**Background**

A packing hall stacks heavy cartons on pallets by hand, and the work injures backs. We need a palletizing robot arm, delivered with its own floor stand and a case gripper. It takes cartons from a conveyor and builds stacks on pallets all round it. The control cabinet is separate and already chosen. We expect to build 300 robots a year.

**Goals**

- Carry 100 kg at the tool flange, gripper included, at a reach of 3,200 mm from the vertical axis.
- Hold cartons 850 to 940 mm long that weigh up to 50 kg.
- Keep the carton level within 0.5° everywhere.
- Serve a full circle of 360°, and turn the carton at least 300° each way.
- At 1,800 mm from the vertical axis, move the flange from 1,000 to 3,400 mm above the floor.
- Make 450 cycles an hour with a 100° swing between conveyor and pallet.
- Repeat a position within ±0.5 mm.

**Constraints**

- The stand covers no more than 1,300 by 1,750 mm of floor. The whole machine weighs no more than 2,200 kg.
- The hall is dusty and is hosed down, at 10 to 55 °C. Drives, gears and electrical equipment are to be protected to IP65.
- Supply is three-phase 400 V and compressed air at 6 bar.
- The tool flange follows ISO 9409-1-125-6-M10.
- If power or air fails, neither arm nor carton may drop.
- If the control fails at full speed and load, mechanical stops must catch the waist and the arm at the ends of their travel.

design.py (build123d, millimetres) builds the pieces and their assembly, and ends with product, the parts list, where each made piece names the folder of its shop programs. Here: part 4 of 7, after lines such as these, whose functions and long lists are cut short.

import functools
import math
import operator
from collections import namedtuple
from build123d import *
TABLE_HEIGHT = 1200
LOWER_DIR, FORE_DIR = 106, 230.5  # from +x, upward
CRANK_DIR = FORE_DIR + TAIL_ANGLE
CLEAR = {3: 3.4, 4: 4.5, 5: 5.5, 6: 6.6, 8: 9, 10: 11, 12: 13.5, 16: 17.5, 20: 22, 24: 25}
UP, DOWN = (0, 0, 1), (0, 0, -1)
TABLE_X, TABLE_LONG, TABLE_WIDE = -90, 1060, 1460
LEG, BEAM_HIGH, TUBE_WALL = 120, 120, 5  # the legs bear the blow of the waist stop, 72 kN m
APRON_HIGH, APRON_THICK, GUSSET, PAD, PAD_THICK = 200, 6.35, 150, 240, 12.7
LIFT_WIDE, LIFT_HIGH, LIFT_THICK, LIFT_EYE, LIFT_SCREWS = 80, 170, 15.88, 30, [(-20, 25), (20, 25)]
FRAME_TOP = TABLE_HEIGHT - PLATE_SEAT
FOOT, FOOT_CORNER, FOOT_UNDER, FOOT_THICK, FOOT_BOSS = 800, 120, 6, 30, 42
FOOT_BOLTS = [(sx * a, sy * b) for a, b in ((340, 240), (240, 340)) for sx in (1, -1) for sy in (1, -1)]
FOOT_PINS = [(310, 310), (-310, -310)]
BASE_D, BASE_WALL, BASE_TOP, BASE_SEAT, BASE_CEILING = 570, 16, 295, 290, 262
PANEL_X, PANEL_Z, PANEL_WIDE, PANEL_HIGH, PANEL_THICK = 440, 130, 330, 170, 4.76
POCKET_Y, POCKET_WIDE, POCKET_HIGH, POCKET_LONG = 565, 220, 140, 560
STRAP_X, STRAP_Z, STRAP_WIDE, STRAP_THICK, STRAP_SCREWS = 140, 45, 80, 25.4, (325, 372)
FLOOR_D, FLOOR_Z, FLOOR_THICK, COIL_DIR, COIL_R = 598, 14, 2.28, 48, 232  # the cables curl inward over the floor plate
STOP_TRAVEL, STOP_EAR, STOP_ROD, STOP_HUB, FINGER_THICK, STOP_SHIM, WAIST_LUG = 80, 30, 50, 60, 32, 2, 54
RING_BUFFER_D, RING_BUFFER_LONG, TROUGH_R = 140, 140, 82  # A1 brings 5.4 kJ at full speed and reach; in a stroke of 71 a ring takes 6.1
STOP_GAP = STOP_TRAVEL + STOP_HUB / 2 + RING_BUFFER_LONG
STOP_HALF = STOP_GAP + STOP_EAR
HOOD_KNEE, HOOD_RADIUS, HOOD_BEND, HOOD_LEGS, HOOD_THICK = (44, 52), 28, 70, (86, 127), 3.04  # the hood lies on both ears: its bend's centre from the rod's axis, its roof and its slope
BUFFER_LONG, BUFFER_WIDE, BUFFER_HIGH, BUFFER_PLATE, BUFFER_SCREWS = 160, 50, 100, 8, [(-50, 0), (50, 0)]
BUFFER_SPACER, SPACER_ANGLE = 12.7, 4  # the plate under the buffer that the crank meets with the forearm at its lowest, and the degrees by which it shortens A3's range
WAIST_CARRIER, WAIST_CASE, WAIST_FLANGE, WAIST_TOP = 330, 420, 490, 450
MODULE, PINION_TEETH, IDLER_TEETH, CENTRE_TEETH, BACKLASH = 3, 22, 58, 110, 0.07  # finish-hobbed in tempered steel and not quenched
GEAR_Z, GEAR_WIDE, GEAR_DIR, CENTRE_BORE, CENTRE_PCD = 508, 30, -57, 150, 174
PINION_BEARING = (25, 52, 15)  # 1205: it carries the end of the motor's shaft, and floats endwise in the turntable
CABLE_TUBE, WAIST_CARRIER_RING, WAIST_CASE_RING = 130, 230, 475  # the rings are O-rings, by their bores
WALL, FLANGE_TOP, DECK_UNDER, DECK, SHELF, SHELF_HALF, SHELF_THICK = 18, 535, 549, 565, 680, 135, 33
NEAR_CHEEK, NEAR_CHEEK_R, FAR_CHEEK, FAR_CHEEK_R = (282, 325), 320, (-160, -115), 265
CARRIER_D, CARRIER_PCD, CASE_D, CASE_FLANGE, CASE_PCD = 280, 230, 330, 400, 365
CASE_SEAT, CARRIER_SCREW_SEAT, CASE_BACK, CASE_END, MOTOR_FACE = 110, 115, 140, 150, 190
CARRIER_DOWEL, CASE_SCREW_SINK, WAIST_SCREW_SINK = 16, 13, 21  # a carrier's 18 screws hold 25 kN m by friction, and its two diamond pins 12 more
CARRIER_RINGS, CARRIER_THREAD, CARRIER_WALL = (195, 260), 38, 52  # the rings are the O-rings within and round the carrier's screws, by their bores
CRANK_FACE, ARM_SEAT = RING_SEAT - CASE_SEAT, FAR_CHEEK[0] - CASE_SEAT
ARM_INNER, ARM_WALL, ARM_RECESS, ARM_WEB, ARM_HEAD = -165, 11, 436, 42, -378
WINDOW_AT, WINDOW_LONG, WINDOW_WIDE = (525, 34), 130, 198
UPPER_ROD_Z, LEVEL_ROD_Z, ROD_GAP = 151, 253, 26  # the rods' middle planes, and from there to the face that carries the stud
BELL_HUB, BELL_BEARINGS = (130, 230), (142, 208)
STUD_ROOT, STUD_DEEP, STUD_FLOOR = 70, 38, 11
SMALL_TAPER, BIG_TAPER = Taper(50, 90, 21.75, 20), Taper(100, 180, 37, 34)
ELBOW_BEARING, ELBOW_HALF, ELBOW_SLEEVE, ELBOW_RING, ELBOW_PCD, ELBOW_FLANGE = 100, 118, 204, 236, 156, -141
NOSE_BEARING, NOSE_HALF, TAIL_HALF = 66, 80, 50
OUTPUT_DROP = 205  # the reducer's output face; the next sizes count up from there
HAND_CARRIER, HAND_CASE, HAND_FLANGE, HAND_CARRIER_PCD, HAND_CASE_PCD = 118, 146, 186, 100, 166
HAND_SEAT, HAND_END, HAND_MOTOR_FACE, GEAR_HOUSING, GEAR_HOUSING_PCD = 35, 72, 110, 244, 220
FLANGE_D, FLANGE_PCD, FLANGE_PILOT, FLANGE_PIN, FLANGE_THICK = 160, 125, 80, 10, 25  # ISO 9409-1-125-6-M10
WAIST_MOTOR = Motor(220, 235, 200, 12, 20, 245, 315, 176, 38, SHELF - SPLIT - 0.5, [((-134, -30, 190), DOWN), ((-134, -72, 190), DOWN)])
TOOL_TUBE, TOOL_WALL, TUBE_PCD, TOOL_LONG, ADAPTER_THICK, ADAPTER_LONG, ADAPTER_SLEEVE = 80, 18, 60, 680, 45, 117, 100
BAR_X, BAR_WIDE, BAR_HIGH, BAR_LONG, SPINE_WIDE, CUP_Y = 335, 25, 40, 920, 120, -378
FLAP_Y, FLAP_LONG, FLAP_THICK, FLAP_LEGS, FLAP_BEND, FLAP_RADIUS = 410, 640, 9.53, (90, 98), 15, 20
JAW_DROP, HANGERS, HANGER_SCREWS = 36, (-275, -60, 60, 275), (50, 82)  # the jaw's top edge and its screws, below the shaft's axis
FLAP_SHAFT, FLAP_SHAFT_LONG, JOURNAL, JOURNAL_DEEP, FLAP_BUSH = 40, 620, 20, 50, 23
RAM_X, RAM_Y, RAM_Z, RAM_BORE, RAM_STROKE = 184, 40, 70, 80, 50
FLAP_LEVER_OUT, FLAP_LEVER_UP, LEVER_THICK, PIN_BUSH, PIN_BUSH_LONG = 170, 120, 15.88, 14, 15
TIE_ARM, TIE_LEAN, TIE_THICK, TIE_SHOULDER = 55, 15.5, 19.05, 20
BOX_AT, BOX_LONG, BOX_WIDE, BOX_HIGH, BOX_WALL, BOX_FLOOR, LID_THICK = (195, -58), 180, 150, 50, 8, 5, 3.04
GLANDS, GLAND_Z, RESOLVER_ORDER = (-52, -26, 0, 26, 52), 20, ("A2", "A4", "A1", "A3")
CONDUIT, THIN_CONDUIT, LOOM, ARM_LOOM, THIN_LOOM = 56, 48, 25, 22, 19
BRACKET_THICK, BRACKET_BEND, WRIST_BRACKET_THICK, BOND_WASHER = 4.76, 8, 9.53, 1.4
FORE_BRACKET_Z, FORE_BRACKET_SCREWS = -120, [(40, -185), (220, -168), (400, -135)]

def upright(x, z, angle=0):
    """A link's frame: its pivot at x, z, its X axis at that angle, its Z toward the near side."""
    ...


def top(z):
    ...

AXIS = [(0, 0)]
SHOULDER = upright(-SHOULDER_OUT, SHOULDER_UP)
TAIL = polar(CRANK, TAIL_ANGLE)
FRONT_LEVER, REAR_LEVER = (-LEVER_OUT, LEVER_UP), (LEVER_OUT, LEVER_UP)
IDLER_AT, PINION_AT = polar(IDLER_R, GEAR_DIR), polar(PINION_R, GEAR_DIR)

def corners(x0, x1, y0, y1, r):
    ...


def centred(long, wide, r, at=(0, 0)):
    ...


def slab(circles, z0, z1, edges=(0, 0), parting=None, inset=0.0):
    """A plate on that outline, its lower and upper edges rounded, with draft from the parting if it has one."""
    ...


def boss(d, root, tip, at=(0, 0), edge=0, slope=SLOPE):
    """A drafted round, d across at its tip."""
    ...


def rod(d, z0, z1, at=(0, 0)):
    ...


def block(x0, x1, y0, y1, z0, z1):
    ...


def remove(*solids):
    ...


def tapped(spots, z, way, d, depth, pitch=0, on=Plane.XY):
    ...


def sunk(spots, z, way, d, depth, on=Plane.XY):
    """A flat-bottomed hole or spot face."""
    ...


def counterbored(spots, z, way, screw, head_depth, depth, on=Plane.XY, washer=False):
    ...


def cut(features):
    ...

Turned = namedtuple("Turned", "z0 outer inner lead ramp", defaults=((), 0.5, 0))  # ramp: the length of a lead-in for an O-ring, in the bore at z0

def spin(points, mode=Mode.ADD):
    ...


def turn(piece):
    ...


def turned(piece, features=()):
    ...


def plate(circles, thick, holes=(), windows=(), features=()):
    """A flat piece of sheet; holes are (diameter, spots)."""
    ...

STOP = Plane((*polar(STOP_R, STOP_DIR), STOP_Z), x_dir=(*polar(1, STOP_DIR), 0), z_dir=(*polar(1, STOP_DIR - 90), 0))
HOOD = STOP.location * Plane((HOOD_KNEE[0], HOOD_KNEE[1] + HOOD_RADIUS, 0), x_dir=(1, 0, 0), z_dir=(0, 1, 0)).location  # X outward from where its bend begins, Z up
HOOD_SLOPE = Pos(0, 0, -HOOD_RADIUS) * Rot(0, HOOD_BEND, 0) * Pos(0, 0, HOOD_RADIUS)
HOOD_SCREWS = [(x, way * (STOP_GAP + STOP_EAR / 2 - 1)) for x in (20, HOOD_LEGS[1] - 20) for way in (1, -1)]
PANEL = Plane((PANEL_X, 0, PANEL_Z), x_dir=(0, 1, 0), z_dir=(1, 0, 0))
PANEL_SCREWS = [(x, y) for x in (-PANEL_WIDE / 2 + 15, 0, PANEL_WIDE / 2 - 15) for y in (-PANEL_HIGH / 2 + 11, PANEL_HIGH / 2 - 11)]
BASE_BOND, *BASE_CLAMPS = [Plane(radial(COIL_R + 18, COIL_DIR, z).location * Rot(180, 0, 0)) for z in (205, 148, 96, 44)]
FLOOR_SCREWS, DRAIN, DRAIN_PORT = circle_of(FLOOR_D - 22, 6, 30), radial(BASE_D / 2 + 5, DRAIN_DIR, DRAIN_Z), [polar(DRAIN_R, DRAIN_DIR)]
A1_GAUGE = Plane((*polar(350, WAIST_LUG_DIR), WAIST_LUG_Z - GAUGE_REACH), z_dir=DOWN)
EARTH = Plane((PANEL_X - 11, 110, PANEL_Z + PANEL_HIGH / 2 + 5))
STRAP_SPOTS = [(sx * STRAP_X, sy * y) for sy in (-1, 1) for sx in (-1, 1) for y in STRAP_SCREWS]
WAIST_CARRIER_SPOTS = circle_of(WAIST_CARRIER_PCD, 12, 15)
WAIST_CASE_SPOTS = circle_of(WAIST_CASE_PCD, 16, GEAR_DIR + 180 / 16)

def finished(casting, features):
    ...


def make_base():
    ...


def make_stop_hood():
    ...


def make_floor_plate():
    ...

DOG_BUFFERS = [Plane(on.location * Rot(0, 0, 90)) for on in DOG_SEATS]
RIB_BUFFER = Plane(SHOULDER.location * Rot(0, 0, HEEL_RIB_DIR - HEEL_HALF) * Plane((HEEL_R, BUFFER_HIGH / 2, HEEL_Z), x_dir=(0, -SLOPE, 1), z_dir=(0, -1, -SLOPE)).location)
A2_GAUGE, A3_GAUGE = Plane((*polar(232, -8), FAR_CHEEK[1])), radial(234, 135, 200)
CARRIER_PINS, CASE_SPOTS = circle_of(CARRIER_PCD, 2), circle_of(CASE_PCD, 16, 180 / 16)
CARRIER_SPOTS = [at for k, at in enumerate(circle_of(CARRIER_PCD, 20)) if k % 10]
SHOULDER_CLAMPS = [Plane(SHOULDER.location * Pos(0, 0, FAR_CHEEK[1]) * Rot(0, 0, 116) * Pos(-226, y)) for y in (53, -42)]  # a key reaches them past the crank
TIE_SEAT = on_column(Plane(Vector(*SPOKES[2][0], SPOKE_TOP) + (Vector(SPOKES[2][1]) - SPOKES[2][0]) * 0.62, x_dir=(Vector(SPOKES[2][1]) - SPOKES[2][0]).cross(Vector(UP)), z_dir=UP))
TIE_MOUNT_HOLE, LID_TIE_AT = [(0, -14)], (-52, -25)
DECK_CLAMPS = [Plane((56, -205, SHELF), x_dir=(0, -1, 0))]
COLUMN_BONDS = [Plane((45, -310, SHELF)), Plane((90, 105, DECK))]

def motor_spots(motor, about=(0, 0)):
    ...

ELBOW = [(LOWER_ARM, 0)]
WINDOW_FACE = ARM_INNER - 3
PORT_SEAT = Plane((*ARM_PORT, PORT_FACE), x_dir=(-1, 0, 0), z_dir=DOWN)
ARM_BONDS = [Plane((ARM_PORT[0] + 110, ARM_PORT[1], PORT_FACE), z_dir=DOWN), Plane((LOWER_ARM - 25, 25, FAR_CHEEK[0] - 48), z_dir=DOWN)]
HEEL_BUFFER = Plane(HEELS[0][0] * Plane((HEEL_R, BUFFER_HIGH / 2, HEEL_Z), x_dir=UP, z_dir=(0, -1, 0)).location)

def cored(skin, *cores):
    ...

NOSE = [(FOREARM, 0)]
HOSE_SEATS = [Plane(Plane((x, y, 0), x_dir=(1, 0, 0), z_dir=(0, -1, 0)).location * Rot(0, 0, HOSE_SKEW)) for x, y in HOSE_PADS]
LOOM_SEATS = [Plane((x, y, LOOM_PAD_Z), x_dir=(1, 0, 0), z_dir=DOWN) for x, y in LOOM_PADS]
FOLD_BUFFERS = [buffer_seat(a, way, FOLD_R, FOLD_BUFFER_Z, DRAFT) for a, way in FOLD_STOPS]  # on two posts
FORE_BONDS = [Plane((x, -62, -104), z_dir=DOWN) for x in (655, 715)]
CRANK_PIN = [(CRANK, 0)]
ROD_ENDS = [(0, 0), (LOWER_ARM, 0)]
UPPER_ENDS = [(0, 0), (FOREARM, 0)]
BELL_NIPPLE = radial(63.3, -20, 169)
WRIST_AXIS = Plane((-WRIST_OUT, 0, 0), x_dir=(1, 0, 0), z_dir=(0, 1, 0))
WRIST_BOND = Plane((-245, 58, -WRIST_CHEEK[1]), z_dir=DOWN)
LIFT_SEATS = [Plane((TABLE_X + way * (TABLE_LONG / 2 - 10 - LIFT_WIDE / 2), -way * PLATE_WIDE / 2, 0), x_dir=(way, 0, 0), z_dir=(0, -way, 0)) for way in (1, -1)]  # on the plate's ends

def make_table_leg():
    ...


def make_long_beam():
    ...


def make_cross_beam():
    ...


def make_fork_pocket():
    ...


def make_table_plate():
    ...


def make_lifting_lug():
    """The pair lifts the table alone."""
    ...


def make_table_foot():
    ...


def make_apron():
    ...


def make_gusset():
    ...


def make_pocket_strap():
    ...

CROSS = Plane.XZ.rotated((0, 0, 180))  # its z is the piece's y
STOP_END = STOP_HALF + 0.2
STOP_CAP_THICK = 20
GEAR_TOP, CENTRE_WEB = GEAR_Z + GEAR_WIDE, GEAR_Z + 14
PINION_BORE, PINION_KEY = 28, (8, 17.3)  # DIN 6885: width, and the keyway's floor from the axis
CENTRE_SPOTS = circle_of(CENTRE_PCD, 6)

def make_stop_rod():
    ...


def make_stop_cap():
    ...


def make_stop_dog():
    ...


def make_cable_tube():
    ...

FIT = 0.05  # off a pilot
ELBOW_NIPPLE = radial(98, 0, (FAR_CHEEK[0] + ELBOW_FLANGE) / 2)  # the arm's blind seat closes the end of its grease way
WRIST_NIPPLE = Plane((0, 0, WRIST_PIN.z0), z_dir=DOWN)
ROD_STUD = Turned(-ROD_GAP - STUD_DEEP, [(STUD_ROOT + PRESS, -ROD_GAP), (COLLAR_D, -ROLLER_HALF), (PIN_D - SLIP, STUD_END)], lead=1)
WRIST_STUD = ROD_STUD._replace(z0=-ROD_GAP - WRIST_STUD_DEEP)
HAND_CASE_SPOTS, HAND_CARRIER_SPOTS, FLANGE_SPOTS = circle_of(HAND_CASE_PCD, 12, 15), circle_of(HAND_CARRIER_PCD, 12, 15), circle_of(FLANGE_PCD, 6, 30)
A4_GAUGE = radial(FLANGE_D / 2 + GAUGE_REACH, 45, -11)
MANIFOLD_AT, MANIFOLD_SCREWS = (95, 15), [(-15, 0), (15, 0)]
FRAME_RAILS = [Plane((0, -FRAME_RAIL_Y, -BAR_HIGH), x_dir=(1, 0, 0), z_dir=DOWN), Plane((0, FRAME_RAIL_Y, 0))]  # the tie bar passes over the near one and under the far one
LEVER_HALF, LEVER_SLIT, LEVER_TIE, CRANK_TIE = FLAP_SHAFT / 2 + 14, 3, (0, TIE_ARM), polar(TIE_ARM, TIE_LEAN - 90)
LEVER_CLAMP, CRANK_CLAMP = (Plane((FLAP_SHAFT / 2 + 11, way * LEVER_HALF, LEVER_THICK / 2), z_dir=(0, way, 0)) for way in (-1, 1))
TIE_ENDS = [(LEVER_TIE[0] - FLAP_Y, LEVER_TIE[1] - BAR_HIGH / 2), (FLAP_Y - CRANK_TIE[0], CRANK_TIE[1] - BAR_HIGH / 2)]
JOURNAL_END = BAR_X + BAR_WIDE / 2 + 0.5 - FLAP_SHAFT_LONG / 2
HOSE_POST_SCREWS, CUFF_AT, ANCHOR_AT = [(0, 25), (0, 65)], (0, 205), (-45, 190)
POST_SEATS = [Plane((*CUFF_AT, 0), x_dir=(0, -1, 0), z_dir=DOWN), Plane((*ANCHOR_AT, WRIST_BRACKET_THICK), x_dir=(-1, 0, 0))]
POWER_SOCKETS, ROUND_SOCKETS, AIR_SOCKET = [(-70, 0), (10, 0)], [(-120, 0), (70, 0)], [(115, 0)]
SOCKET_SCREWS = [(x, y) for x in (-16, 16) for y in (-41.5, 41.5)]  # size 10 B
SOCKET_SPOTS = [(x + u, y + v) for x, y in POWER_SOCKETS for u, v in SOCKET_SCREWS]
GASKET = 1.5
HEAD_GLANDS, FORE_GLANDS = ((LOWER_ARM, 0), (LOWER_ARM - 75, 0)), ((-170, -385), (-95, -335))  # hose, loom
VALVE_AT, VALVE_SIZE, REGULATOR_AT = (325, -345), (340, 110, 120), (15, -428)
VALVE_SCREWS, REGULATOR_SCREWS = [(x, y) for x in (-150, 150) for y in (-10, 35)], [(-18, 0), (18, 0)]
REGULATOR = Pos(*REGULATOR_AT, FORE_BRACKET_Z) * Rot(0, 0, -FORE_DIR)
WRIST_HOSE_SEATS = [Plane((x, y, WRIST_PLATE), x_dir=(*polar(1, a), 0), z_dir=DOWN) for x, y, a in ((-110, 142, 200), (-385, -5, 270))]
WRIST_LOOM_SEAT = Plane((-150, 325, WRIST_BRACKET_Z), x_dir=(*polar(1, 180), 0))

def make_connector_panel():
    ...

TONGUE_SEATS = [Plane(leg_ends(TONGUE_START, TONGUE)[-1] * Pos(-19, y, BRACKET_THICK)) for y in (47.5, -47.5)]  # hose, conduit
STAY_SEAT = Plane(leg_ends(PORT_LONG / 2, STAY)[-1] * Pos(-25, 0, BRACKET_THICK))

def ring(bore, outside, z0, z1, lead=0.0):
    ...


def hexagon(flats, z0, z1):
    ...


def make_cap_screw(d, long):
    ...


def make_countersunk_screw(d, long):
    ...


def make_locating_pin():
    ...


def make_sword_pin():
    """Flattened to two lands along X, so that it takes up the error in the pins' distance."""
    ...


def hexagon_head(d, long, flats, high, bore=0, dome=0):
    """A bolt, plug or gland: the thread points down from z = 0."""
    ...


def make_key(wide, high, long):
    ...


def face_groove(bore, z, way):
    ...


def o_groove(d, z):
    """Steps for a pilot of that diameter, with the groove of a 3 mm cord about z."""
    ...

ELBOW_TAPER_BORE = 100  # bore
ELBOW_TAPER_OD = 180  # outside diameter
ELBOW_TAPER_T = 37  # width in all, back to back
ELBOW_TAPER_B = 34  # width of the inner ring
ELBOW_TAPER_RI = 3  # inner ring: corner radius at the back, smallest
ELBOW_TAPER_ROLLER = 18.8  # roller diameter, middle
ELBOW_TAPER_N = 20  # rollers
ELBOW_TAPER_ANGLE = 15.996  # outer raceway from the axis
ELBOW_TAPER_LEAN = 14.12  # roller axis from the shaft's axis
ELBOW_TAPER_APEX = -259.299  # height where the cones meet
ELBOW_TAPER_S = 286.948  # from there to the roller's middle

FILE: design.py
def make_elbow_taper_inner_ring():
    half = math.radians(ELBOW_TAPER_ANGLE - ELBOW_TAPER_LEAN)  # the roller's own taper
    slope = math.tan(math.radians(ELBOW_TAPER_LEAN) - half)
    long = 0.68 * ELBOW_TAPER_B
    low, high = ELBOW_TAPER_T - 0.87 * ELBOW_TAPER_B, ELBOW_TAPER_T - 0.19 * ELBOW_TAPER_B  # the raceway lies between two ribs
    r_low, r_high = (low - ELBOW_TAPER_APEX) * slope + 0.05, (high - ELBOW_TAPER_APEX) * slope + 0.05
    cage = (ELBOW_TAPER_BORE + ELBOW_TAPER_OD) / 4 + 0.2 * ELBOW_TAPER_ROLLER
    flare = 0.41 * ELBOW_TAPER_B * math.tan(math.radians(ELBOW_TAPER_LEAN))
    with BuildPart() as ring:
        with Locations((0, 0, (low + high) / 2)):
            Cone(cage - flare, cage + flare, 0.82 * ELBOW_TAPER_B)
            Cone(cage - flare - 0.12 * ELBOW_TAPER_ROLLER, cage + flare - 0.12 * ELBOW_TAPER_ROLLER, 0.82 * ELBOW_TAPER_B, mode=Mode.SUBTRACT)
        with Locations(*[Rot(0, 0, 360 * k / ELBOW_TAPER_N) * Pos(0, 0, ELBOW_TAPER_APEX) * Rot(0, ELBOW_TAPER_LEAN, 0) * Pos(0, 0, ELBOW_TAPER_S) for k in range(ELBOW_TAPER_N)]):
            Cone((ELBOW_TAPER_S - long / 2) * math.tan(half), (ELBOW_TAPER_S + long / 2) * math.tan(half), long)
        with BuildSketch(Plane.XZ):
            Polygon((ELBOW_TAPER_BORE / 2, ELBOW_TAPER_T - ELBOW_TAPER_B), (r_low + 0.12 * ELBOW_TAPER_ROLLER, ELBOW_TAPER_T - ELBOW_TAPER_B), (r_low + 0.12 * ELBOW_TAPER_ROLLER, low), (r_low, low), (r_high, high),
                    (r_high + 0.35 * ELBOW_TAPER_ROLLER, high), (r_high + 0.35 * ELBOW_TAPER_ROLLER, ELBOW_TAPER_T), (ELBOW_TAPER_BORE / 2, ELBOW_TAPER_T), align=None)
        revolve(axis=Axis.Z)
        fillet(ring.edges().filter_by(GeomType.CIRCLE).group_by(Axis.Z)[-1].sort_by(SortBy.RADIUS)[0], ELBOW_TAPER_RI)
    return ring.part


def bearing_ring(bore, outside, half, inner):
    """Either ring of a double-row bearing; the rolling elements are one body with the inner one"""
    race = 0.45 * outside
    with BuildPart() as part:
        if inner:
            Sphere(race - 0.04)
            Cylinder(race, 2 * half - 4, mode=Mode.INTERSECT)
            Cylinder(0.6 * bore + 0.5, 2 * half)
            Cylinder(bore / 2, 2 * half, mode=Mode.SUBTRACT)
        else:
            Cylinder(outside / 2, 2 * half)
            Sphere(race, mode=Mode.SUBTRACT)
    return part.part


# ======== Bought: reducers, their teeth undrawn

def reducer_carrier(d, z0, z1, bores, features):
    return turned(Turned(z0, [(d - FIT, z0 + (z1 - z0) / 4), (d + 12, z1 - (z1 - z0) / 5), (d - FIT, z1)], bores), features)


def reducer_case(d, z0, z1, start, outer, features):
    return turned(Turned(start, outer, [(d + 0.1, z0 + (z1 - z0) / 4 - 0.05), (d + 12.1, z1 - (z1 - z0) / 5 + 0.05), (d + 0.1, outer[-1][1])]), features)


WAIST_CARRIER_HOLES = tapped(WAIST_CARRIER_SPOTS, BASE_SEAT, 1, 16, 34)
WAIST_CASE_HOLES = tapped(WAIST_CASE_SPOTS, WAIST_TOP, -1, 16, 32)
WAIST_INPUT_HOLES = tapped(CENTRE_SPOTS, GEAR_Z, -1, 8, 18)
HAND_CARRIER_HOLES = tapped(HAND_CARRIER_SPOTS, 0, 1, 8, 16)
ARM_KEY, WAIST_KEY, HAND_KEY = (10, 8, 63), (8, 7, 32), (6, 6, 28)  # DIN 6885 A


def make_waist_carrier():
    carrier = reducer_carrier(WAIST_CARRIER, BASE_SEAT, WAIST_TOP, [(138, 380), (212.1, 400), (200.1, WAIST_TOP)], WAIST_CARRIER_HOLES)
    return cored(carrier, face_groove(WAIST_CARRIER_RING, BASE_SEAT, 1), rod(10, BASE_SEAT, 381, DRAIN_PORT[0]))


def make_waist_case():
    outer = [(WAIST_CASE, WAIST_TOP - 48), (WAIST_FLANGE, WAIST_TOP), (WAIST_CASE - FIT, WAIST_TOP + 12)]
    return cored(reducer_case(WAIST_CARRIER, BASE_SEAT, WAIST_TOP, BASE_SEAT + 15, outer, WAIST_CASE_HOLES), face_groove(WAIST_CASE_RING, WAIST_TOP, -1))


def make_waist_input():
    return turned(Turned(380.1, [(212, 399.9), (200, GEAR_Z), (CENTRE_BORE - FIT, CENTRE_WEB - 1)], [(138, CENTRE_WEB - 1)]), WAIST_INPUT_HOLES)


def make_arm_carrier():
    holes = counterbored(CARRIER_SPOTS, CASE_END, -1, 16, CASE_END - CARRIER_SCREW_SEAT, CASE_END) + sunk(CARRIER_PINS, 0, 1, CARRIER_DOWEL, CASE_END)
    carrier = reducer_carrier(CARRIER_D, 0, CASE_END, [(0, 20), (60.1, CASE_END)], holes)
    return cored(carrier, *[face_groove(bore, 0, 1) for bore in CARRIER_RINGS])


def make_arm_case():
    outer = [(CASE_D - FIT, CASE_SEAT), (CASE_FLANGE, CASE_BACK), *o_groove(CASE_D, CASE_BACK + 5), (CASE_D - FIT, CASE_END)]
    return reducer_case(CARRIER_D, 0, CASE_END, 12, outer, sunk(CASE_SPOTS, CASE_BACK, -1, CLEAR[16], CASE_BACK - CASE_SEAT))


def make_hand_carrier():
    return reducer_carrier(HAND_CARRIER, 0, HAND_END, [(0, 20), (35.1, HAND_END)], HAND_CARRIER_HOLES)


def make_hand_case():
    outer = [(HAND_FLANGE, HAND_SEAT), *o_groove(HAND_CASE, HAND_END - 6), (HAND_CASE - FIT, HAND_END)]
    return reducer_case(HAND_CARRIER, 0, HAND_END, 5, outer, counterbored(HAND_CASE_SPOTS, 5, 1, 8, 16, 30))


def make_input_gear(d, motor, face, key):
    floor = face - motor.reach - 3
    return cored(turned(Turned(20.1, [(d, face - 6)], [(0, floor), (motor.shaft, face - 6)])), block(0, motor.shaft / 2 + key[1] / 2, -key[0] / 2, key[0] / 2, floor, face))


# ======== Bought: servo motors, the flange's face at z = 0 and the shaft down

def key_place(motor, key):
    seat = PINION_BORE if motor is WAIST_MOTOR else motor.shaft
    return Location(Plane.YZ) * Pos(0, 3 + key[0] / 2 - motor.reach, seat / 2 - 0.6 * key[1])


def motor_rooms(motor):
    """Diameter and ends of stator, brake and resolver."""
    split_at = (motor.stack + motor.long) / 2 + 5
    return (0.8 * motor.square, 30, motor.stack - 10), (0.7 * motor.cap, motor.stack + 2, split_at), (52, split_at + 2, motor.long - 6)


def make_motor_housing(motor):
    square, cap = motor.square, motor.cap
    with BuildPart() as part:
        with BuildSketch() as flange:
            Rectangle(square, square)
            chamfer(flange.vertices(), square / 11)
        extrude(amount=motor.stack)
        chamfer(part.faces().sort_by(Axis.Z)[-1].edges(), 4)
        with BuildSketch(top(motor.flange)):  # flutes for the screws
            with PolarLocations(motor.pcd / 2 + 30, 4, 45):
                SlotCenterToCenter(60, 2.6 * motor.screw)
        extrude(amount=motor.stack, mode=Mode.SUBTRACT)
        with BuildSketch(top(motor.flange + 8)):  # the stator's jacket lies below the end shields
            Rectangle(2 * square, 2 * square)
            Rectangle(square - 6, square - 6, mode=Mode.SUBTRACT)
        extrude(amount=motor.stack - motor.flange - 30, mode=Mode.SUBTRACT)
        add(slab(centred(cap, cap, 0.3 * cap), motor.stack, motor.long, (0, cap / 12)))
        with BuildSketch(top(motor.long - cap / 8)):  # seam of the resolver's cover
            Rectangle(2 * cap, 2 * cap)
            RectangleRounded(cap - 2, cap - 2, 0.3 * cap - 1, mode=Mode.SUBTRACT)
        extrude(amount=1.5, mode=Mode.SUBTRACT)
        with Locations(top(motor.long)), PolarLocations(0.42 * cap, 4, 45):  # its screws
            remove(ring(10, 13, -6, 0), hexagon(5, -3, 0))
        if motor is WAIST_MOTOR:
            add(boss(40, motor.long, motor.long + 22, edge=4))  # cap of the shaft end for turning by hand
        add(rod(motor.pilot - FIT, -4, 0))
        for mouth, way in motor.sockets:
            add(Solid.make_cylinder(13, 30, Plane(mouth, z_dir=-Vector(way))))
            if way == DOWN:
                add(block(mouth[0] - 14, -square / 2 + 6, mouth[1] - 14, mouth[1] + 14, mouth[2] + 22, mouth[2] + 50))
            remove(Plane(mouth, z_dir=-Vector(way)) * ring(17, 22, 0, 12))
        remove(*[rod(*room) for room in motor_rooms(motor)], rod(motor.shaft + 2.1, -4, motor.long - 6))
        cut(sunk(motor_spots(motor), 0, 1, CLEAR[motor.screw], motor.flange))
    return part.part


def make_motor_stator(motor):
    d, z0, z1 = motor_rooms(motor)[0]
    return ring(0.6 * d + 2, d, z0, z1)


def make_motor_brake(motor):
    return ring(motor.shaft + 2.4, *motor_rooms(motor)[1])


def make_motor_resolver(motor):
    return ring(21, *motor_rooms(motor)[2])


WAIST_SHAFT_END = -WAIST_MOTOR.reach - PINION_BEARING[2]
WAIST_SHAFT_HOLE = tapped(AXIS, WAIST_SHAFT_END, 1, 10, 19)


def make_motor_rotor(motor, key):
    (d, z0, z1), brake, resolver = motor_rooms(motor)
    steps = [(motor.shaft, -4), (motor.shaft + 2, z0 + 0.1), (motor.shaft + 12, z0 + 12), (0.6 * d, z1 - 12), (motor.shaft + 12, z1 - 0.1), (motor.shaft + 2, brake[2]), (20, resolver[2] - 1)]
    if motor is WAIST_MOTOR:
        shaft = turned(Turned(WAIST_SHAFT_END, [(PINION_BEARING[0], -motor.reach), (PINION_BORE, GEAR_TOP + 2 - SHELF), *steps]), WAIST_SHAFT_HOLE)
    else:
        shaft = turned(Turned(-motor.reach, steps))
    return cored(shaft, key_place(motor, key) * make_key(*key))


# ======== Bought: buffers, clamps, sockets and air parts

def tie_bridge():
    return block(-6, 6, -4, 3, 3, 8) - block(-3, 3, -4, 3, 3, 5.5)


def make_tie_mount():
    with BuildPart() as part:
        add([plate([(*TIE_MOUNT_HOLE[0], 6), (0, 3, 6)], 3, [(CLEAR[4], TIE_MOUNT_HOLE)]), tie_bridge()])
    return part.part


def make_tie_pad():
    with BuildPart() as part:
        add([slab(centred(28, 28, 3), 0, 3), tie_bridge()])
    return part.part


def make_buffer():
    """Its screws bear on the steel plate that it is bonded to; both are drawn as one"""
    with BuildPart() as part:
        add(slab(centred(BUFFER_LONG, BUFFER_WIDE, 6), 0, BUFFER_HIGH, (0, 5)))
        remove(*[rod(CLEAR[8], 0, BUFFER_PLATE, at) for at in BUFFER_SCREWS], *[rod(15, BUFFER_PLATE, BUFFER_HIGH, at) for at in BUFFER_SCREWS])
    return part.part


CLAMP_HIGH, CLAMP_SEAT = {CONDUIT: 64, LOOM: 36, ARM_LOOM: 36, THIN_LOOM: 36}, {CONDUIT: 46, LOOM: 21, ARM_LOOM: 21, THIN_LOOM: 21}  # the screws bear at the seat


def make_clamp(bore, holes):
    """A pipe clamp on z = 0, its bore along X. Its two halves are drawn as one"""
    high, seat = CLAMP_HIGH[bore], CLAMP_SEAT[bore]
    with BuildPart() as part:
        add(slab(centred(30, 2 * holes[1][1] + 18, 4), 0, high))
        remove(Plane.YZ * rod(bore, -15, 15, (0, high / 2)))
        remove(*[rod(CLEAR[6], 0, seat, at) for at in holes], *[rod(11, seat, high, at) for at in holes])
    return part.part


def make_power_socket():
    with BuildPart() as part:
        add([plate(centred(43, 93, 4), 5, [(CLEAR[4], SOCKET_SCREWS)]), slab(centred(43, 73, 5), 5, 29), slab(centred(34, 64, 3), -PANEL_THICK - 2, 0)])
        remove(slab(centred(35, 65, 3), 14, 29))
    return part.part


PIPE, PIPE_PITCH, PIPE_DEEP = 16.66, 1.337, 10  # ISO 228, G3/8
REGULATOR_SIDE, CROSS_LONG, CROSS_ARM, BALL_VALVE_LONG, HOSE_ELBOW = 84, 72, 26, 56, 26
REGULATOR_OUTLET = Plane((-REGULATOR_SIDE / 2, 0, REGULATOR_SIDE / 2), x_dir=(0, 1, 0), z_dir=(-1, 0, 0))  # X points up
CROSS_PORTS = [Plane((0, 0, CROSS_LONG)), *[Plane((way * CROSS_ARM, 0, CROSS_LONG - CROSS_ARM), x_dir=UP, z_dir=(way, 0, 0)) for way in (1, -1)]]  # onward, up, down
VALVE_BASE, VALVE_SLICES, SLICE_WIDE, SWITCH_LONG = 40, (-58, -30, -2), 27, 56
VALVE_EXHAUST = Plane((VALVE_SIZE[0] / 2, 0, VALVE_BASE / 2), z_dir=(1, 0, 0))


def pipe_ports(*seats):
    return [c for on in seats for c in tapped(AXIS, 0, -1, PIPE, PIPE_DEEP + 1, PIPE_PITCH, on)]


VALVE_HOLES, REGULATOR_HOLES = tapped(VALVE_SCREWS, 0, 1, 6, 13) + pipe_ports(VALVE_EXHAUST), tapped(REGULATOR_SCREWS, 0, 1, 6, 13) + pipe_ports(REGULATOR_OUTLET)
MANIFOLD_SIDE, MANIFOLD_HIGH = 54, 110
MANIFOLD_HOLES = tapped(MANIFOLD_SCREWS, 0, 1, 8, 17) + tapped(HOSE_POST_SCREWS, MANIFOLD_SIDE / 2, -1, 8, 13, on=Plane.YZ)


def make_valve_box():
    """A base with the electrical box at one end and the ejector and supply block at the other; the valves stand between them."""
    long, wide, high = VALVE_SIZE
    first, last = VALVE_SLICES[0] - SLICE_WIDE / 2 - 1, VALVE_SLICES[-1] + SLICE_WIDE / 2 + 1
    with BuildPart() as part:
        add(slab(centred(long, wide, 6), 0, VALVE_BASE))
        for x0, x1, z in ((-long / 2, first, high), (last, last + 48, high), (last + 50, long / 2, high - 22)):
            add([slab(corners(x0, x1, -wide / 2, wide / 2, 6), VALVE_BASE, z - 10), slab(corners(x0, x1, -wide / 2, wide / 2, 8), z - 10, z, (0, 4), inset=2)])
        cut(VALVE_HOLES)
    return part.part


def make_valve_slice():
    """The spool's housing, and its pilot coils at one end."""
    half = VALVE_SIZE[1] / 2
    with BuildPart() as part:
        add([slab(centred(SLICE_WIDE, 2 * half, 2), 0, 56), slab(corners(-SLICE_WIDE / 2, SLICE_WIDE / 2, -half, 0, 3), 56, 80, (0, 2))])
        add([rod(8, 56, 60, (0, y)) for y in (16, 38)])  # manual overrides
    return part.part


def make_regulator():
    half = REGULATOR_SIDE / 2
    with BuildPart() as part:
        add(slab(centred(REGULATOR_SIDE, 76, 10), 0, REGULATOR_SIDE, (0, 4)))
        add([CROSS * boss(d, root, tip, (0, half), edge) for d, root, tip, edge in ((74, 38, 62, 10), (52, 62, 104, 8), (76, -38, -54, 2), (64, -54, -122, 24), (14, -120, -136, 2))])  # bonnet, knob, ring, bowl, drain
        add(boss(56, REGULATOR_SIDE, REGULATOR_SIDE + 24, edge=2, slope=0))  # gauge
        remove(rod(48, REGULATOR_SIDE + 21, REGULATOR_SIDE + 24))
        cut(REGULATOR_HOLES)
    return part.part


def pipe_stud(flats, high):
    """The thread and the hexagon by which a fitting is screwed in."""
    add([rod(PIPE, -PIPE_DEEP, 0), hexagon(flats, 0, high)])


def make_air_cross():
    with BuildPart() as part:
        pipe_stud(22, 8)
        add([rod(18, 8, CROSS_LONG - 2 * CROSS_ARM), rod(26, CROSS_LONG - 2 * CROSS_ARM, CROSS_LONG), CROSS_PORTS[1] * rod(24, -2 * CROSS_ARM, 0)])
        remove(rod(10, -PIPE_DEEP, CROSS_LONG), CROSS_PORTS[1] * rod(8, -2 * CROSS_ARM, 0))
        cut(pipe_ports(*CROSS_PORTS))
    return part.part


def make_ball_valve():
    """It is drawn open, in one with its lever and its swivel elbow"""
    middle, bend = BALL_VALVE_LONG / 2, BALL_VALVE_LONG + 14
    with BuildPart() as part:
        pipe_stud(24, 12)
        add([rod(32, 12, BALL_VALVE_LONG - 12), hexagon(24, BALL_VALVE_LONG - 12, BALL_VALVE_LONG), boss(22, BALL_VALVE_LONG, bend + 13, edge=2, slope=0)])
        add([Plane.YZ * rod(20, 0, -HOSE_ELBOW, (0, bend)), Plane.YZ * rod(14, 0, 28, (0, middle)), Plane.YZ * slab([(0, middle, 10), (0, middle + 62, 7)], 28, 33)])
    return part.part


def make_pressure_switch():
    with BuildPart() as part:
        pipe_stud(24, 10)
        add([boss(30, 10, SWITCH_LONG - 20, edge=2, slope=0), slab(centred(22, 22, 3), SWITCH_LONG - 20, SWITCH_LONG, (0, 2))])
    return part.part


def make_silencer():
    with BuildPart() as part:
        pipe_stud(24, 8)
        add(boss(18, 8, 46, edge=3, slope=0.06))
    return part.part


def make_manifold():
    return finished(slab(centred(MANIFOLD_SIDE, MANIFOLD_SIDE, 4), 0, MANIFOLD_HIGH), MANIFOLD_HOLES)


RAM_LINE = Vector(0, RAM_Y - FLAP_Y - FLAP_LEVER_OUT, FLAP_LEVER_UP - BAR_HIGH / 2 - RAM_Z)
RAM_PORTS, RAM_ELBOW = {"rear": 49, "front": 187}, (60, 22)  # each port's place along the barrel; its elbow's mouth
RAM_LONG, RAM_CAP, RAM_SWITCH = RAM_LINE.length, RAM_BORE + 12, (0, RAM_BORE / 2 + 11, 125)
CLEVIS_GAP, CLEVIS_SHOULDER, CLEVIS_THREAD = LEVER_THICK / 2 + 0.35, 30, 16  # ISO 7379
CLEVIS = CLEVIS_SHOULDER - CLEVIS_GAP


def clevis(z, way):
    """A fork about the Y axis at that height, its far ear tapped for the shoulder screw."""
    add(Plane.XZ * slab([(0, z, 14), (0, z + way * 28, 14)], -CLEVIS, CLEVIS))
    remove(Plane.XZ * slab(centred(60, 64, 2, (0, z)), -CLEVIS_GAP, CLEVIS_GAP))
    remove(Plane.XZ * rod(12, 0, CLEVIS, (0, z)), Plane.XZ * rod(10, -CLEVIS, 0, (0, z)))


def make_cylinder_barrel():
    """The bellows on its rod is drawn stiff"""
    folds = [(38 - 1.6 * k - 7 * (k % 2), 200 + 16 * k) for k in range(13)]
    with BuildPart() as part:
        turn(Turned(36, [(RAM_CAP, 62), (RAM_BORE + 5, 174), (RAM_CAP, 200)], [(0, 62), (RAM_BORE, 174), (25.1, 200)], 1))
        spin([(13.6, 200), *folds, (13.6, folds[-1][1])])
        add(block(-8, 8, RAM_BORE / 2 + 1, RAM_SWITCH[1] + 7, RAM_SWITCH[2], RAM_SWITCH[2] + 40))  # piston switch
        for z in RAM_PORTS.values():  # throttle elbows
            add([Plane.YZ * rod(18, RAM_CAP / 2 - 2, RAM_ELBOW[0] + 12, (0, z)), Plane.XZ * rod(14, 0, -RAM_ELBOW[1], (RAM_ELBOW[0], z))])
        clevis(0, 1)
    return part.part


def make_cylinder_rod():
    with BuildPart() as part:
        turn(Turned(62 + RAM_STROKE, [(30, 150), (RAM_BORE - 0.1, 174), (25, RAM_LONG - 33)]))
        clevis(RAM_LONG, -1)
    return part.part


def make_shoulder_screw(long):
    """Its shoulder seats on z = 0."""
    return cored(turned(Turned(-CLEVIS_THREAD, [(10, 0), (11.96, long), (18, long + 9)], lead=0.3)), hexagon(6, long + 4, long + 9))


def make_cup_holder():
    return turned(Turned(-48, [(46, 0), (16, BAR_HIGH)], [(12, -34), (6, BAR_HIGH)]))


def make_suction_cup():
    with BuildPart() as part:
        spin([(3, 12), (6, 12), (6, 0), (44, 0), (48, -8), (36, -18), (45, -32), (42, -32), (32, -18), (40, -8), (3, -6)])
    return part.part


# ======== Where the links stand

def onward(place, at, angle):
    """The frame of the link that is pivoted at that point of another."""
    pivot = (place * Pos(at)).position
    return upright(pivot.X, pivot.Z, angle).location


def on_face(place, spots, z, way=1):
    return [place * Pos(x, y, z) * (Location() if way > 0 else FLIP) for x, y in spots]


def both_sides(place, z):
    """At z and at -z, each pointing away from the middle."""
    return [place * Pos(0, 0, z), place * FLIP * Pos(0, 0, z)]


FLIP = Rot(180, 0, 0)
ALONG_X, ALONG_Y = Location(Plane.YZ), Location(Plane.XZ)
at_base = Pos(0, 0, TABLE_HEIGHT)
at_stop, at_panel, at_shoulder = (at_base * on.location for on in (STOP, PANEL, SHOULDER))
at_arm, at_crank = onward(at_shoulder, (0, 0), LOWER_DIR), onward(at_shoulder, (0, 0), CRANK_DIR)
at_fore, at_bell = onward(at_arm, ELBOW[0], FORE_DIR), onward(at_arm, ELBOW[0], 0)
at_push = onward(at_crank, CRANK_PIN[0], LOWER_DIR)
at_level = onward(at_shoulder, REAR_LEVER, LOWER_DIR) * Pos(0, 0, LEVEL_ROD_Z)
at_upper = onward(at_bell, FRONT_LEVER, FORE_DIR) * Pos(0, 0, UPPER_ROD_Z)
at_wrist = onward(at_fore, NOSE[0], 0)
at_tail = at_fore * Pos(TAIL)
at_hand = at_wrist * WRIST_AXIS.location * Pos(0, 0, -OUTPUT_DROP)
at_tool = at_hand * Pos(0, 0, -FLANGE_THICK)
at_grip = at_tool * Pos(0, 0, -TOOL_LONG)
at_box = at_base * Pos(*BOX_AT, DECK + 10)
at_centre = at_base * Rot(0, 0, GEAR_DIR)
at_idler = at_base * Pos(IDLER_AT) * Rot(0, 0, GEAR_DIR + 180 / IDLER_TEETH)
at_pinion = at_base * Pos(PINION_AT) * Rot(0, 0, GEAR_DIR)
a2_case, a2_carrier = (place * Pos(0, 0, FAR_CHEEK[0]) * FLIP for place in (at_arm, at_shoulder))
a3_case, a3_carrier = (place * Pos(0, 0, CRANK_FACE) for place in (at_shoulder, at_crank))
a1_motor, a1_rotor = at_base * Pos(*PINION_AT, SHELF), at_pinion * Pos(0, 0, SHELF)
a2_motor, a3_motor, a4_motor = a2_case * Pos(0, 0, MOTOR_FACE), a3_case * Pos(0, 0, MOTOR_FACE), at_hand * Pos(0, 0, HAND_MOTOR_FACE)
# The four eyes of the levelling rods, Z toward the locking washer
eye_foot, eye_rear = at_level * FLIP, at_level * Pos(ROD_ENDS[1])
eye_front, eye_wrist = at_upper * FLIP, at_upper * Pos(UPPER_ENDS[1])
grip_sides = [at_grip, at_grip * Rot(0, 0, 180)]
at_flaps = [side * Pos(0, -FLAP_Y, -BAR_HIGH / 2) for side in grip_sides]
at_rams = [side * Location(Plane((RAM_X, -RAM_Y, RAM_Z), x_dir=RAM_LINE.cross(Vector(1, 0, 0)), z_dir=RAM_LINE)) for side in grip_sides]
at_lugs = [side * Pos(RAM_X - LEVER_THICK / 2, -RAM_Y, 0) * ALONG_X for side in grip_sides]
at_levers = [flap * Pos(RAM_X - LEVER_THICK / 2, 0, 0) * ALONG_X for flap in at_flaps]
at_tie_crank = at_flaps[1] * Pos(-RAM_X - LEVER_THICK / 2, 0, 0) * ALONG_X
at_tie = at_grip * Pos(RAM_X + (LEVER_THICK + TIE_SHOULDER - TIE_THICK) / 2, 0, 0) * ALONG_X
lever_screws = [lever * LEVER_CLAMP.location for lever in at_levers] + [at_tie_crank * CRANK_CLAMP.location]
tie_screws = on_face(at_tie, TIE_ENDS, (TIE_THICK - TIE_SHOULDER) / 2)
clevis_screws = [ram * Pos(0, 0, z) * ALONG_Y * Pos(0, 0, -CLEVIS_GAP) for z in (0, RAM_LONG) for ram in at_rams]
at_cups = [at_grip * Pos(way * BAR_X, CUP_Y, -BAR_HIGH) for way in (-1, 1)]
at_valves, at_regulator, at_manifold = at_fore * Pos(*VALVE_AT, FORE_BRACKET_Z), at_fore * REGULATOR, at_grip * Pos(MANIFOLD_AT)
at_cross = at_regulator * REGULATOR_OUTLET.location
at_ball_valve, at_pilot, at_switch = (at_cross * on.location for on in CROSS_PORTS)
at_silencer = at_valves * VALVE_EXHAUST.location
at_post = at_manifold * Pos(MANIFOLD_SIDE / 2, 0, 0) * ALONG_X

head_glands = on_face(at_arm, HEAD_GLANDS, ARM_HEAD - BRACKET_THICK, -1)
at_window, at_port = at_arm * Pos(*WINDOW_AT, WINDOW_FACE), at_arm * PORT_SEAT.location
port_gland = at_port * Pos(0, 0, BRACKET_THICK)
fore_glands = on_face(at_fore, FORE_GLANDS, FORE_BRACKET_Z - BRACKET_THICK, -1)
box_glands = on_face(at_box * CROSS.location, [(-x, GLAND_Z) for x in GLANDS], BOX_WIDE / 2)
hose_clamps = dict(column=[at_base * on.location for on in SHOULDER_CLAMPS], forearm=[at_fore * on.location for on in HOSE_SEATS],
                   wrist=[at_wrist * on.location for on in WRIST_HOSE_SEATS], tool=[at_post * on.location for on in POST_SEATS], lower_arm=[at_window * on.location for on in TONGUE_SEATS])
loom_clamps = dict(base=[at_base * BASE_CLAMPS[0].location], column=[at_base * on.location for on in DECK_CLAMPS])
arm_loom_clamps = dict(base=[at_base * BASE_CLAMPS[1].location])
at_lid = at_box * Pos(0, 0, BOX_HIGH + 0.85 * GASKET)
spoke_tie, lid_tie = at_base * TIE_SEAT.location, at_lid * Pos(*LID_TIE_AT, LID_THICK) * Rot(0, 0, 90)
thin_clamps = dict(base=[at_base * BASE_CLAMPS[2].location], forearm=[at_fore * on.location for on in LOOM_SEATS], wrist=[at_wrist * WRIST_LOOM_SEAT.location],
                   lower_arm=[at_port * STAY_SEAT.location])
bonds = dict(base=[at_base * BASE_BOND.location], column=[at_base * on.location for on in COLUMN_BONDS], lower_arm=[at_arm * on.location for on in ARM_BONDS],
             forearm=[at_fore * on.location for on in FORE_BONDS], wrist=[at_wrist * WRIST_BOND.location])
buffers = dict(column=[at_base * RIB_BUFFER.location], lower_arm=[at_arm * HEEL_BUFFER.location])
hard_buffers = dict(column=[at_base * DOG_BUFFERS[0].location], forearm=[at_fore * on.location for on in FOLD_BUFFERS])
at_spacer = at_base * DOG_BUFFERS[1].location
low_buffers = dict(column=[at_spacer * Pos(0, 0, BUFFER_SPACER)])
gauges = dict(base=[at_base * A1_GAUGE.location], column=[at_shoulder * on.location for on in (A2_GAUGE, A3_GAUGE)], wrist=[at_hand * A4_GAUGE.location])
nipples = dict(lower_arm=[at_arm * Pos(ELBOW[0]) * ELBOW_NIPPLE.location], wrist=[at_wrist * WRIST_NIPPLE.location], bell_crank=[at_bell * BELL_NIPPLE.location])
behind_stud, behind_wrist_stud = [Pos(0, 0, piece.z0 - STUD_FLOOR + 0.1) * FLIP for piece in (ROD_STUD, WRIST_STUD)]
lifting_lugs = [Pos(0, 0, FRAME_TOP) * on.location for on in LIFT_SEATS]
LEG_SPOTS = [(TABLE_X + k * (TABLE_LONG - LEG) / 2, way * (TABLE_WIDE - LEG) / 2) for way in (-1, 1) for k in (-1, 0, 1)]

bodies, copies = {"base": []}, {}


def fit(name, piece, **places):
    """The copies of a piece, listed under the bodies that carry them."""
    for carrier, spots in places.items():
        for place in spots if isinstance(spots, list) else [spots]:
            named = copies.setdefault(name, [])
            named.append(f"{name}-{len(named) + 1}")
            bodies.setdefault(carrier.replace("_", " "), []).append(named[-1])
            yield place * piece


def screws_of(clamps, holes, seat):
    return {carrier: [p for place in places for p in on_face(place, holes, seat)] for carrier, places in clamps.items()}


def in_eyes(z):
    return dict(levelling_rod=both_sides(eye_foot, z) + both_sides(eye_rear, z), upper_rod=both_sides(eye_front, z) + both_sides(eye_wrist, z))


def at_eyes(turn):
    return dict(levelling_rod=[eye_foot * turn, eye_rear * turn], upper_rod=[eye_front * turn, eye_wrist * turn])


def on_studs(z=0):
    return dict(column=eye_foot * Pos(0, 0, z), bell_crank=[eye_rear * Pos(0, 0, z), eye_front * Pos(0, 0, z)], wrist=eye_wrist * Pos(0, 0, z))


def on_flaps(*places):
    return {side: [flap * place for place in places] for side, flap in zip(("near_flap", "far_flap"), at_flaps)}


def back_to_back(place, bearing, far, near):
    """A pair of taper bearings, their inner rings held at those heights."""
    return [place * Pos(0, 0, far + bearing.wide) * FLIP, place * Pos(0, 0, near - bearing.wide)]


elbow_bearings = back_to_back(at_fore, BIG_TAPER, -ELBOW_BEARING, ELBOW_BEARING)
nose_bearings, bell_bearings = back_to_back(at_wrist, SMALL_TAPER, -NOSE_BEARING, NOSE_BEARING), back_to_back(at_bell, SMALL_TAPER, *BELL_BEARINGS)
behind = Pos(0, 0, -BRACKET_THICK)
on_shaft = Pos(0, -LEVER_HALF - FLAP_THICK, -JAW_DROP) * Rot(-90, 0, 0)
hangers = [Pos(x - LEVER_THICK / 2, 0, 0) * ALONG_X for x in HANGERS]
journal_ends = both_sides(ALONG_X, FLAP_SHAFT_LONG / 2 + JOURNAL_END)
frame_rails = [at_grip * on.location for on in FRAME_RAILS]
on_lower_leg = on_shaft * Pos(0, FLAP_LEGS[0], FLAP_THICK + FLAP_RADIUS) * Rot(FLAP_BEND, 0, 0) * Pos(0, FLAP_LEGS[1], -FLAP_RADIUS)

# ======== Words for the list of pieces

STEEL, C45, ALLOY, S355 = "mild steel S235", "steel C45", "alloy steel 42CrMo4", "structural steel S355"
CAST, ALU, SHEET_ALU = "aluminium A356", "aluminium 6061-T6", "aluminium 5052-H32"  # every A356 casting is brought to T6 before it is machined
ORANGE, BLACK, CARBON, GREY, TABLE_PAINT, MOTOR_BLACK = "#e06c12 paint", "#2b2a2d paint", "#3c3a3e paint", "#8b8f8e paint", "#7d6f66 paint", "#1c1c1e paint"
A1_REDUCER = "hollow cycloidal reducer size 400 with main bearings and seals, 36 to 1, 3920 N m, tilting moment 24500 N m"
ARM_REDUCER = "cycloidal reducer size 700 with main bearings and seal, 203 to 1, 7000 N m, tilting moment 15000 N m"
A4_REDUCER = "cycloidal reducer size 60 with main bearings and seal, 81 to 1, 600 N m, tilting moment 2000 N m"
A1_SERVO = "AC servo motor 400 V 5 kW, stall torque 25 N m, 3300 rpm, with long shaft, resolver and 24 V brake 32 N m"
ARM_SERVO = "AC servo motor 400 V 8 kW, stall torque 42 N m, 3600 rpm, with resolver and 24 V brake 50 N m"
A4_SERVO = "AC servo motor 400 V 2 kW, stall torque 8 N m, 4500 rpm, with resolver and 24 V brake 10 N m"
BIG_BEARING, SMALL_BEARING = "taper roller bearing 30220, 100 x 180 x 37", "taper roller bearing 30210, 50 x 90 x 21.75"
ROD_BEARING, BALL_BEARING = "sealed spherical roller bearing BS2-2210-2RS C3, greased for life, 50 x 90 x 28", "double-row ball bearing 3205, 25 x 52 x 20.6"
GROUND = "ground steel", "bearing steel 100Cr6"
EPOXY = "pourable epoxy chocking compound, 130 MPa in compression, to 90 C"
END_BEARING = "self-aligning ball bearing 1205, 25 x 52 x 15"
AIR_CYLINDER = "round air cylinder 80 x 50 with clevises, bellows, throttle elbows and two-point piston switch, 3010 N at 6 bar"
VALVES = "valve terminal IP65 with outside pilot air: bistable 5/2 valve, vacuum ejector with suction and blow-off valves, 24 V 6 W"
MANIFOLD = "air distributor block, 3 channels, with pilot-operated check valves and 8 mm push-in fittings"


def made(material, finish):
    return {"material": material, "finish": finish}


def unit(name, grams, finish="steel", material="steel", threads=()):
    return {"bought": name, "grams": grams, "finish": finish, "material": material, **({"threads": threads} if threads else {})}


def rubber(name, grams):
    return unit(name, grams, "black rubber", "rubber")


def circlip(name, grams):
    return unit(name, grams, "blackened spring steel", "spring steel")


def male(d, pitch, z0, z1):
    return {"male": True, "d": d, "pitch": pitch, "from": [0, 0, z0], "to": [0, 0, z1]}


def female(d, pitch, z0, z1):
    return {**male(d, pitch, z0, z1), "male": False}


def females(features):
    return [{"male": False, "d": c.d, "pitch": c.more, "from": list(c.at), "to": list(c.at + c.along * c.depth)} for c in features]


PIPE_STUD = [male(PIPE, PIPE_PITCH, 0, -PIPE_DEEP)]


def clevis_thread(z):
    return females(tapped([(0, z)], -LEVER_THICK / 2 - 0.2, -1, 10, CLEVIS - LEVER_THICK / 2 - 0.2, on=Plane.XZ))[0]


def point(place, *at):
    return [round(v, 3) for v in (place * Pos(*at)).position]


def heading(place, *along):
    return [round(v, 6) for v in ((place * Pos(*along)).position - place.position).normalized()]


def of(name, *numbers):
    return [f"{name}-{n}" for n in numbers] or copies[name]


def carried(name, carrier):
    return [copy for copy in copies[name] if copy in bodies[carrier]]


def put(names, way=None, travel=60):
    return {"put": [names] if isinstance(names, str) else names, **({"from": list(way), "travel": travel} if way else {})}


def group(name, *steps):
    return {"group": name, "steps": list(steps)}


def hinge(name, on, moves, place, axis, limits=None, **more):
    return {"name": name, "type": "hinge", "on": on, "moves": moves, "at": point(place), "axis": list(axis), **({"range": list(limits)} if limits else {}), **more}


if __name__ == "__main__":
    assembly = Compound(children=[
        *fit("Table foot", make_table_foot(), base=on_face(Pos(), LEG_SPOTS, 0)),  # Table foot
        *fit("Table leg", make_table_leg(), base=on_face(Pos(), LEG_SPOTS, PAD_THICK)),  # Table leg
        *fit("Long beam", make_long_beam(), base=[Pos(x, TABLE_WIDE / 2, FRAME_TOP - BEAM_HIGH / 2) * ALONG_Y for x, _ in LEG_SPOTS[0:3:2]]),  # Long beam
        *fit("Cross beam", make_cross_beam(), base=[Pos(x + LEG / 2, y, FRAME_TOP - BEAM_HIGH / 2) * ALONG_X for x, y in LEG_SPOTS[::3]]),  # Cross beam
        *fit("Gusset", make_gusset(),
             base=[Location(Plane((x, y - math.copysign(LEG / 2, y), FRAME_TOP - BEAM_HIGH), x_dir=DOWN, z_dir=(-y, 0, 0))) * Pos(0, 0, -APRON_THICK / 2) for x, y in LEG_SPOTS if x != TABLE_X]),  # Gusset
        *fit("Apron", make_apron(), base=both_sides(Pos(TABLE_X, 0, FRAME_TOP - APRON_HIGH / 2) * ALONG_Y, TABLE_WIDE / 2)),  # Apron
        *fit("Table plate", make_table_plate(), base=Pos(0, 0, FRAME_TOP)),  # Table plate
        *fit("Lifting lug", make_lifting_lug(), base=lifting_lugs),  # Lifting lug
        *fit("Lifting lug screw", make_cap_screw(12, 35), **screws_of(dict(base=lifting_lugs), LIFT_SCREWS, LIFT_THICK)),  # Lifting lug screw
        *fit("Locating pin", make_locating_pin(), base=at_base * Pos(FOOT_PINS[0])),  # Locating pin
        *fit("Sword pin", make_sword_pin(), base=at_base * Pos(FOOT_PINS[1]) * Rot(0, 0, 135)),  # Sword pin
        *fit("Base", make_base(), base=at_base),  # Base
        *fit("Floor plate", make_floor_plate(), base=at_base * Pos(0, 0, FLOOR_Z - FLOOR_THICK)),  # Floor plate
        *fit("Floor screw", make_cap_screw(6, 12), base=on_face(at_base, FLOOR_SCREWS, FLOOR_Z - FLOOR_THICK, -1)),  # Floor screw
        *fit("Drain plug", hexagon_head(20, 14, 24, 9), base=at_base * DRAIN.location),  # Drain plug
        *fit("Foot bolt", hexagon_head(24, 80, 36, 15), base=on_face(at_base, FOOT_BOLTS, FOOT_BOSS)),  # Foot bolt
        *fit("Fork pocket", make_fork_pocket(), base=at_base * Pos(-POCKET_LONG / 2, -POCKET_Y, STRAP_Z + STRAP_THICK + POCKET_HIGH / 2) * ALONG_X),  # Fork pocket
        *fit("Pocket strap", make_pocket_strap(), base=[at_base * Rot(0, 0, 180) * Pos(x, 0, STRAP_Z) for x in (-STRAP_X, STRAP_X)]),  # Pocket strap
        *fit("Strap screw", make_cap_screw(16, 50), base=on_face(at_base, STRAP_SPOTS[:4], STRAP_Z + STRAP_THICK)),  # Strap screw
        *fit("Stop rod", make_stop_rod(), base=at_stop),  # Stop rod
        *fit("Stop dog", make_stop_dog(), waist_stop=at_stop),  # Stop dog
        *fit("Waist buffer", ring(STOP_ROD - 1.5, RING_BUFFER_D, 0, RING_BUFFER_LONG, 4), base=both_sides(at_stop, STOP_GAP - RING_BUFFER_LONG)),  # Waist buffer
        *fit("Stop shim", ring(STOP_ROD, 63, 0, STOP_SHIM), base=both_sides(at_stop, STOP_HALF - STOP_SHIM)),  # Stop shim
        *fit("Stop cap", make_stop_cap(), base=both_sides(at_stop, STOP_END)),  # Stop cap
        *fit("Stop cap screw", make_countersunk_screw(20, 50), base=both_sides(at_stop, STOP_END + STOP_CAP_THICK - 0.1)),  # Stop cap screw
        *fit("Stop hood", make_stop_hood(), base=at_base * HOOD),  # Stop hood
        *fit("Hood screw", make_cap_screw(6, 12), base=on_face(at_base * HOOD * HOOD_SLOPE, HOOD_SCREWS, HOOD_THICK)),  # Hood screw
        *fit("Connector panel", make_connector_panel(), base=at_panel),  # Connector panel
        *fit("Earth washer", ring(8.4, 18, 0, 1.4), base=at_base * EARTH.location),  # Earth washer
        *fit("Earth screw", hexagon_head(8, 16, 13, 5.3), base=at_base * EARTH.location * Pos(0, 0, 1.4)),  # Earth screw
        *fit("Panel screw", make_cap_screw(6, 16), base=on_face(at_panel, PANEL_SCREWS, PANEL_THICK)),  # Panel screw
        *fit("Motor socket", make_power_socket(), base=on_face(at_panel, POWER_SOCKETS, PANEL_THICK)),  # Motor socket
        *fit("Socket screw", make_cap_screw(4, 10), base=on_face(at_panel, SOCKET_SPOTS, PANEL_THICK + 5)),  # Socket screw
        *fit("Signal socket", hexagon_head(20, 12, 25, 5, dome=20), base=on_face(at_panel, ROUND_SOCKETS, PANEL_THICK)),  # Signal socket
        *fit("Air inlet", hexagon_head(20, 12, 24, 6, dome=16), base=on_face(at_panel, AIR_SOCKET, PANEL_THICK)),  # Air inlet
        *fit("Cable tube", make_cable_tube(), base=at_base),  # Cable tube
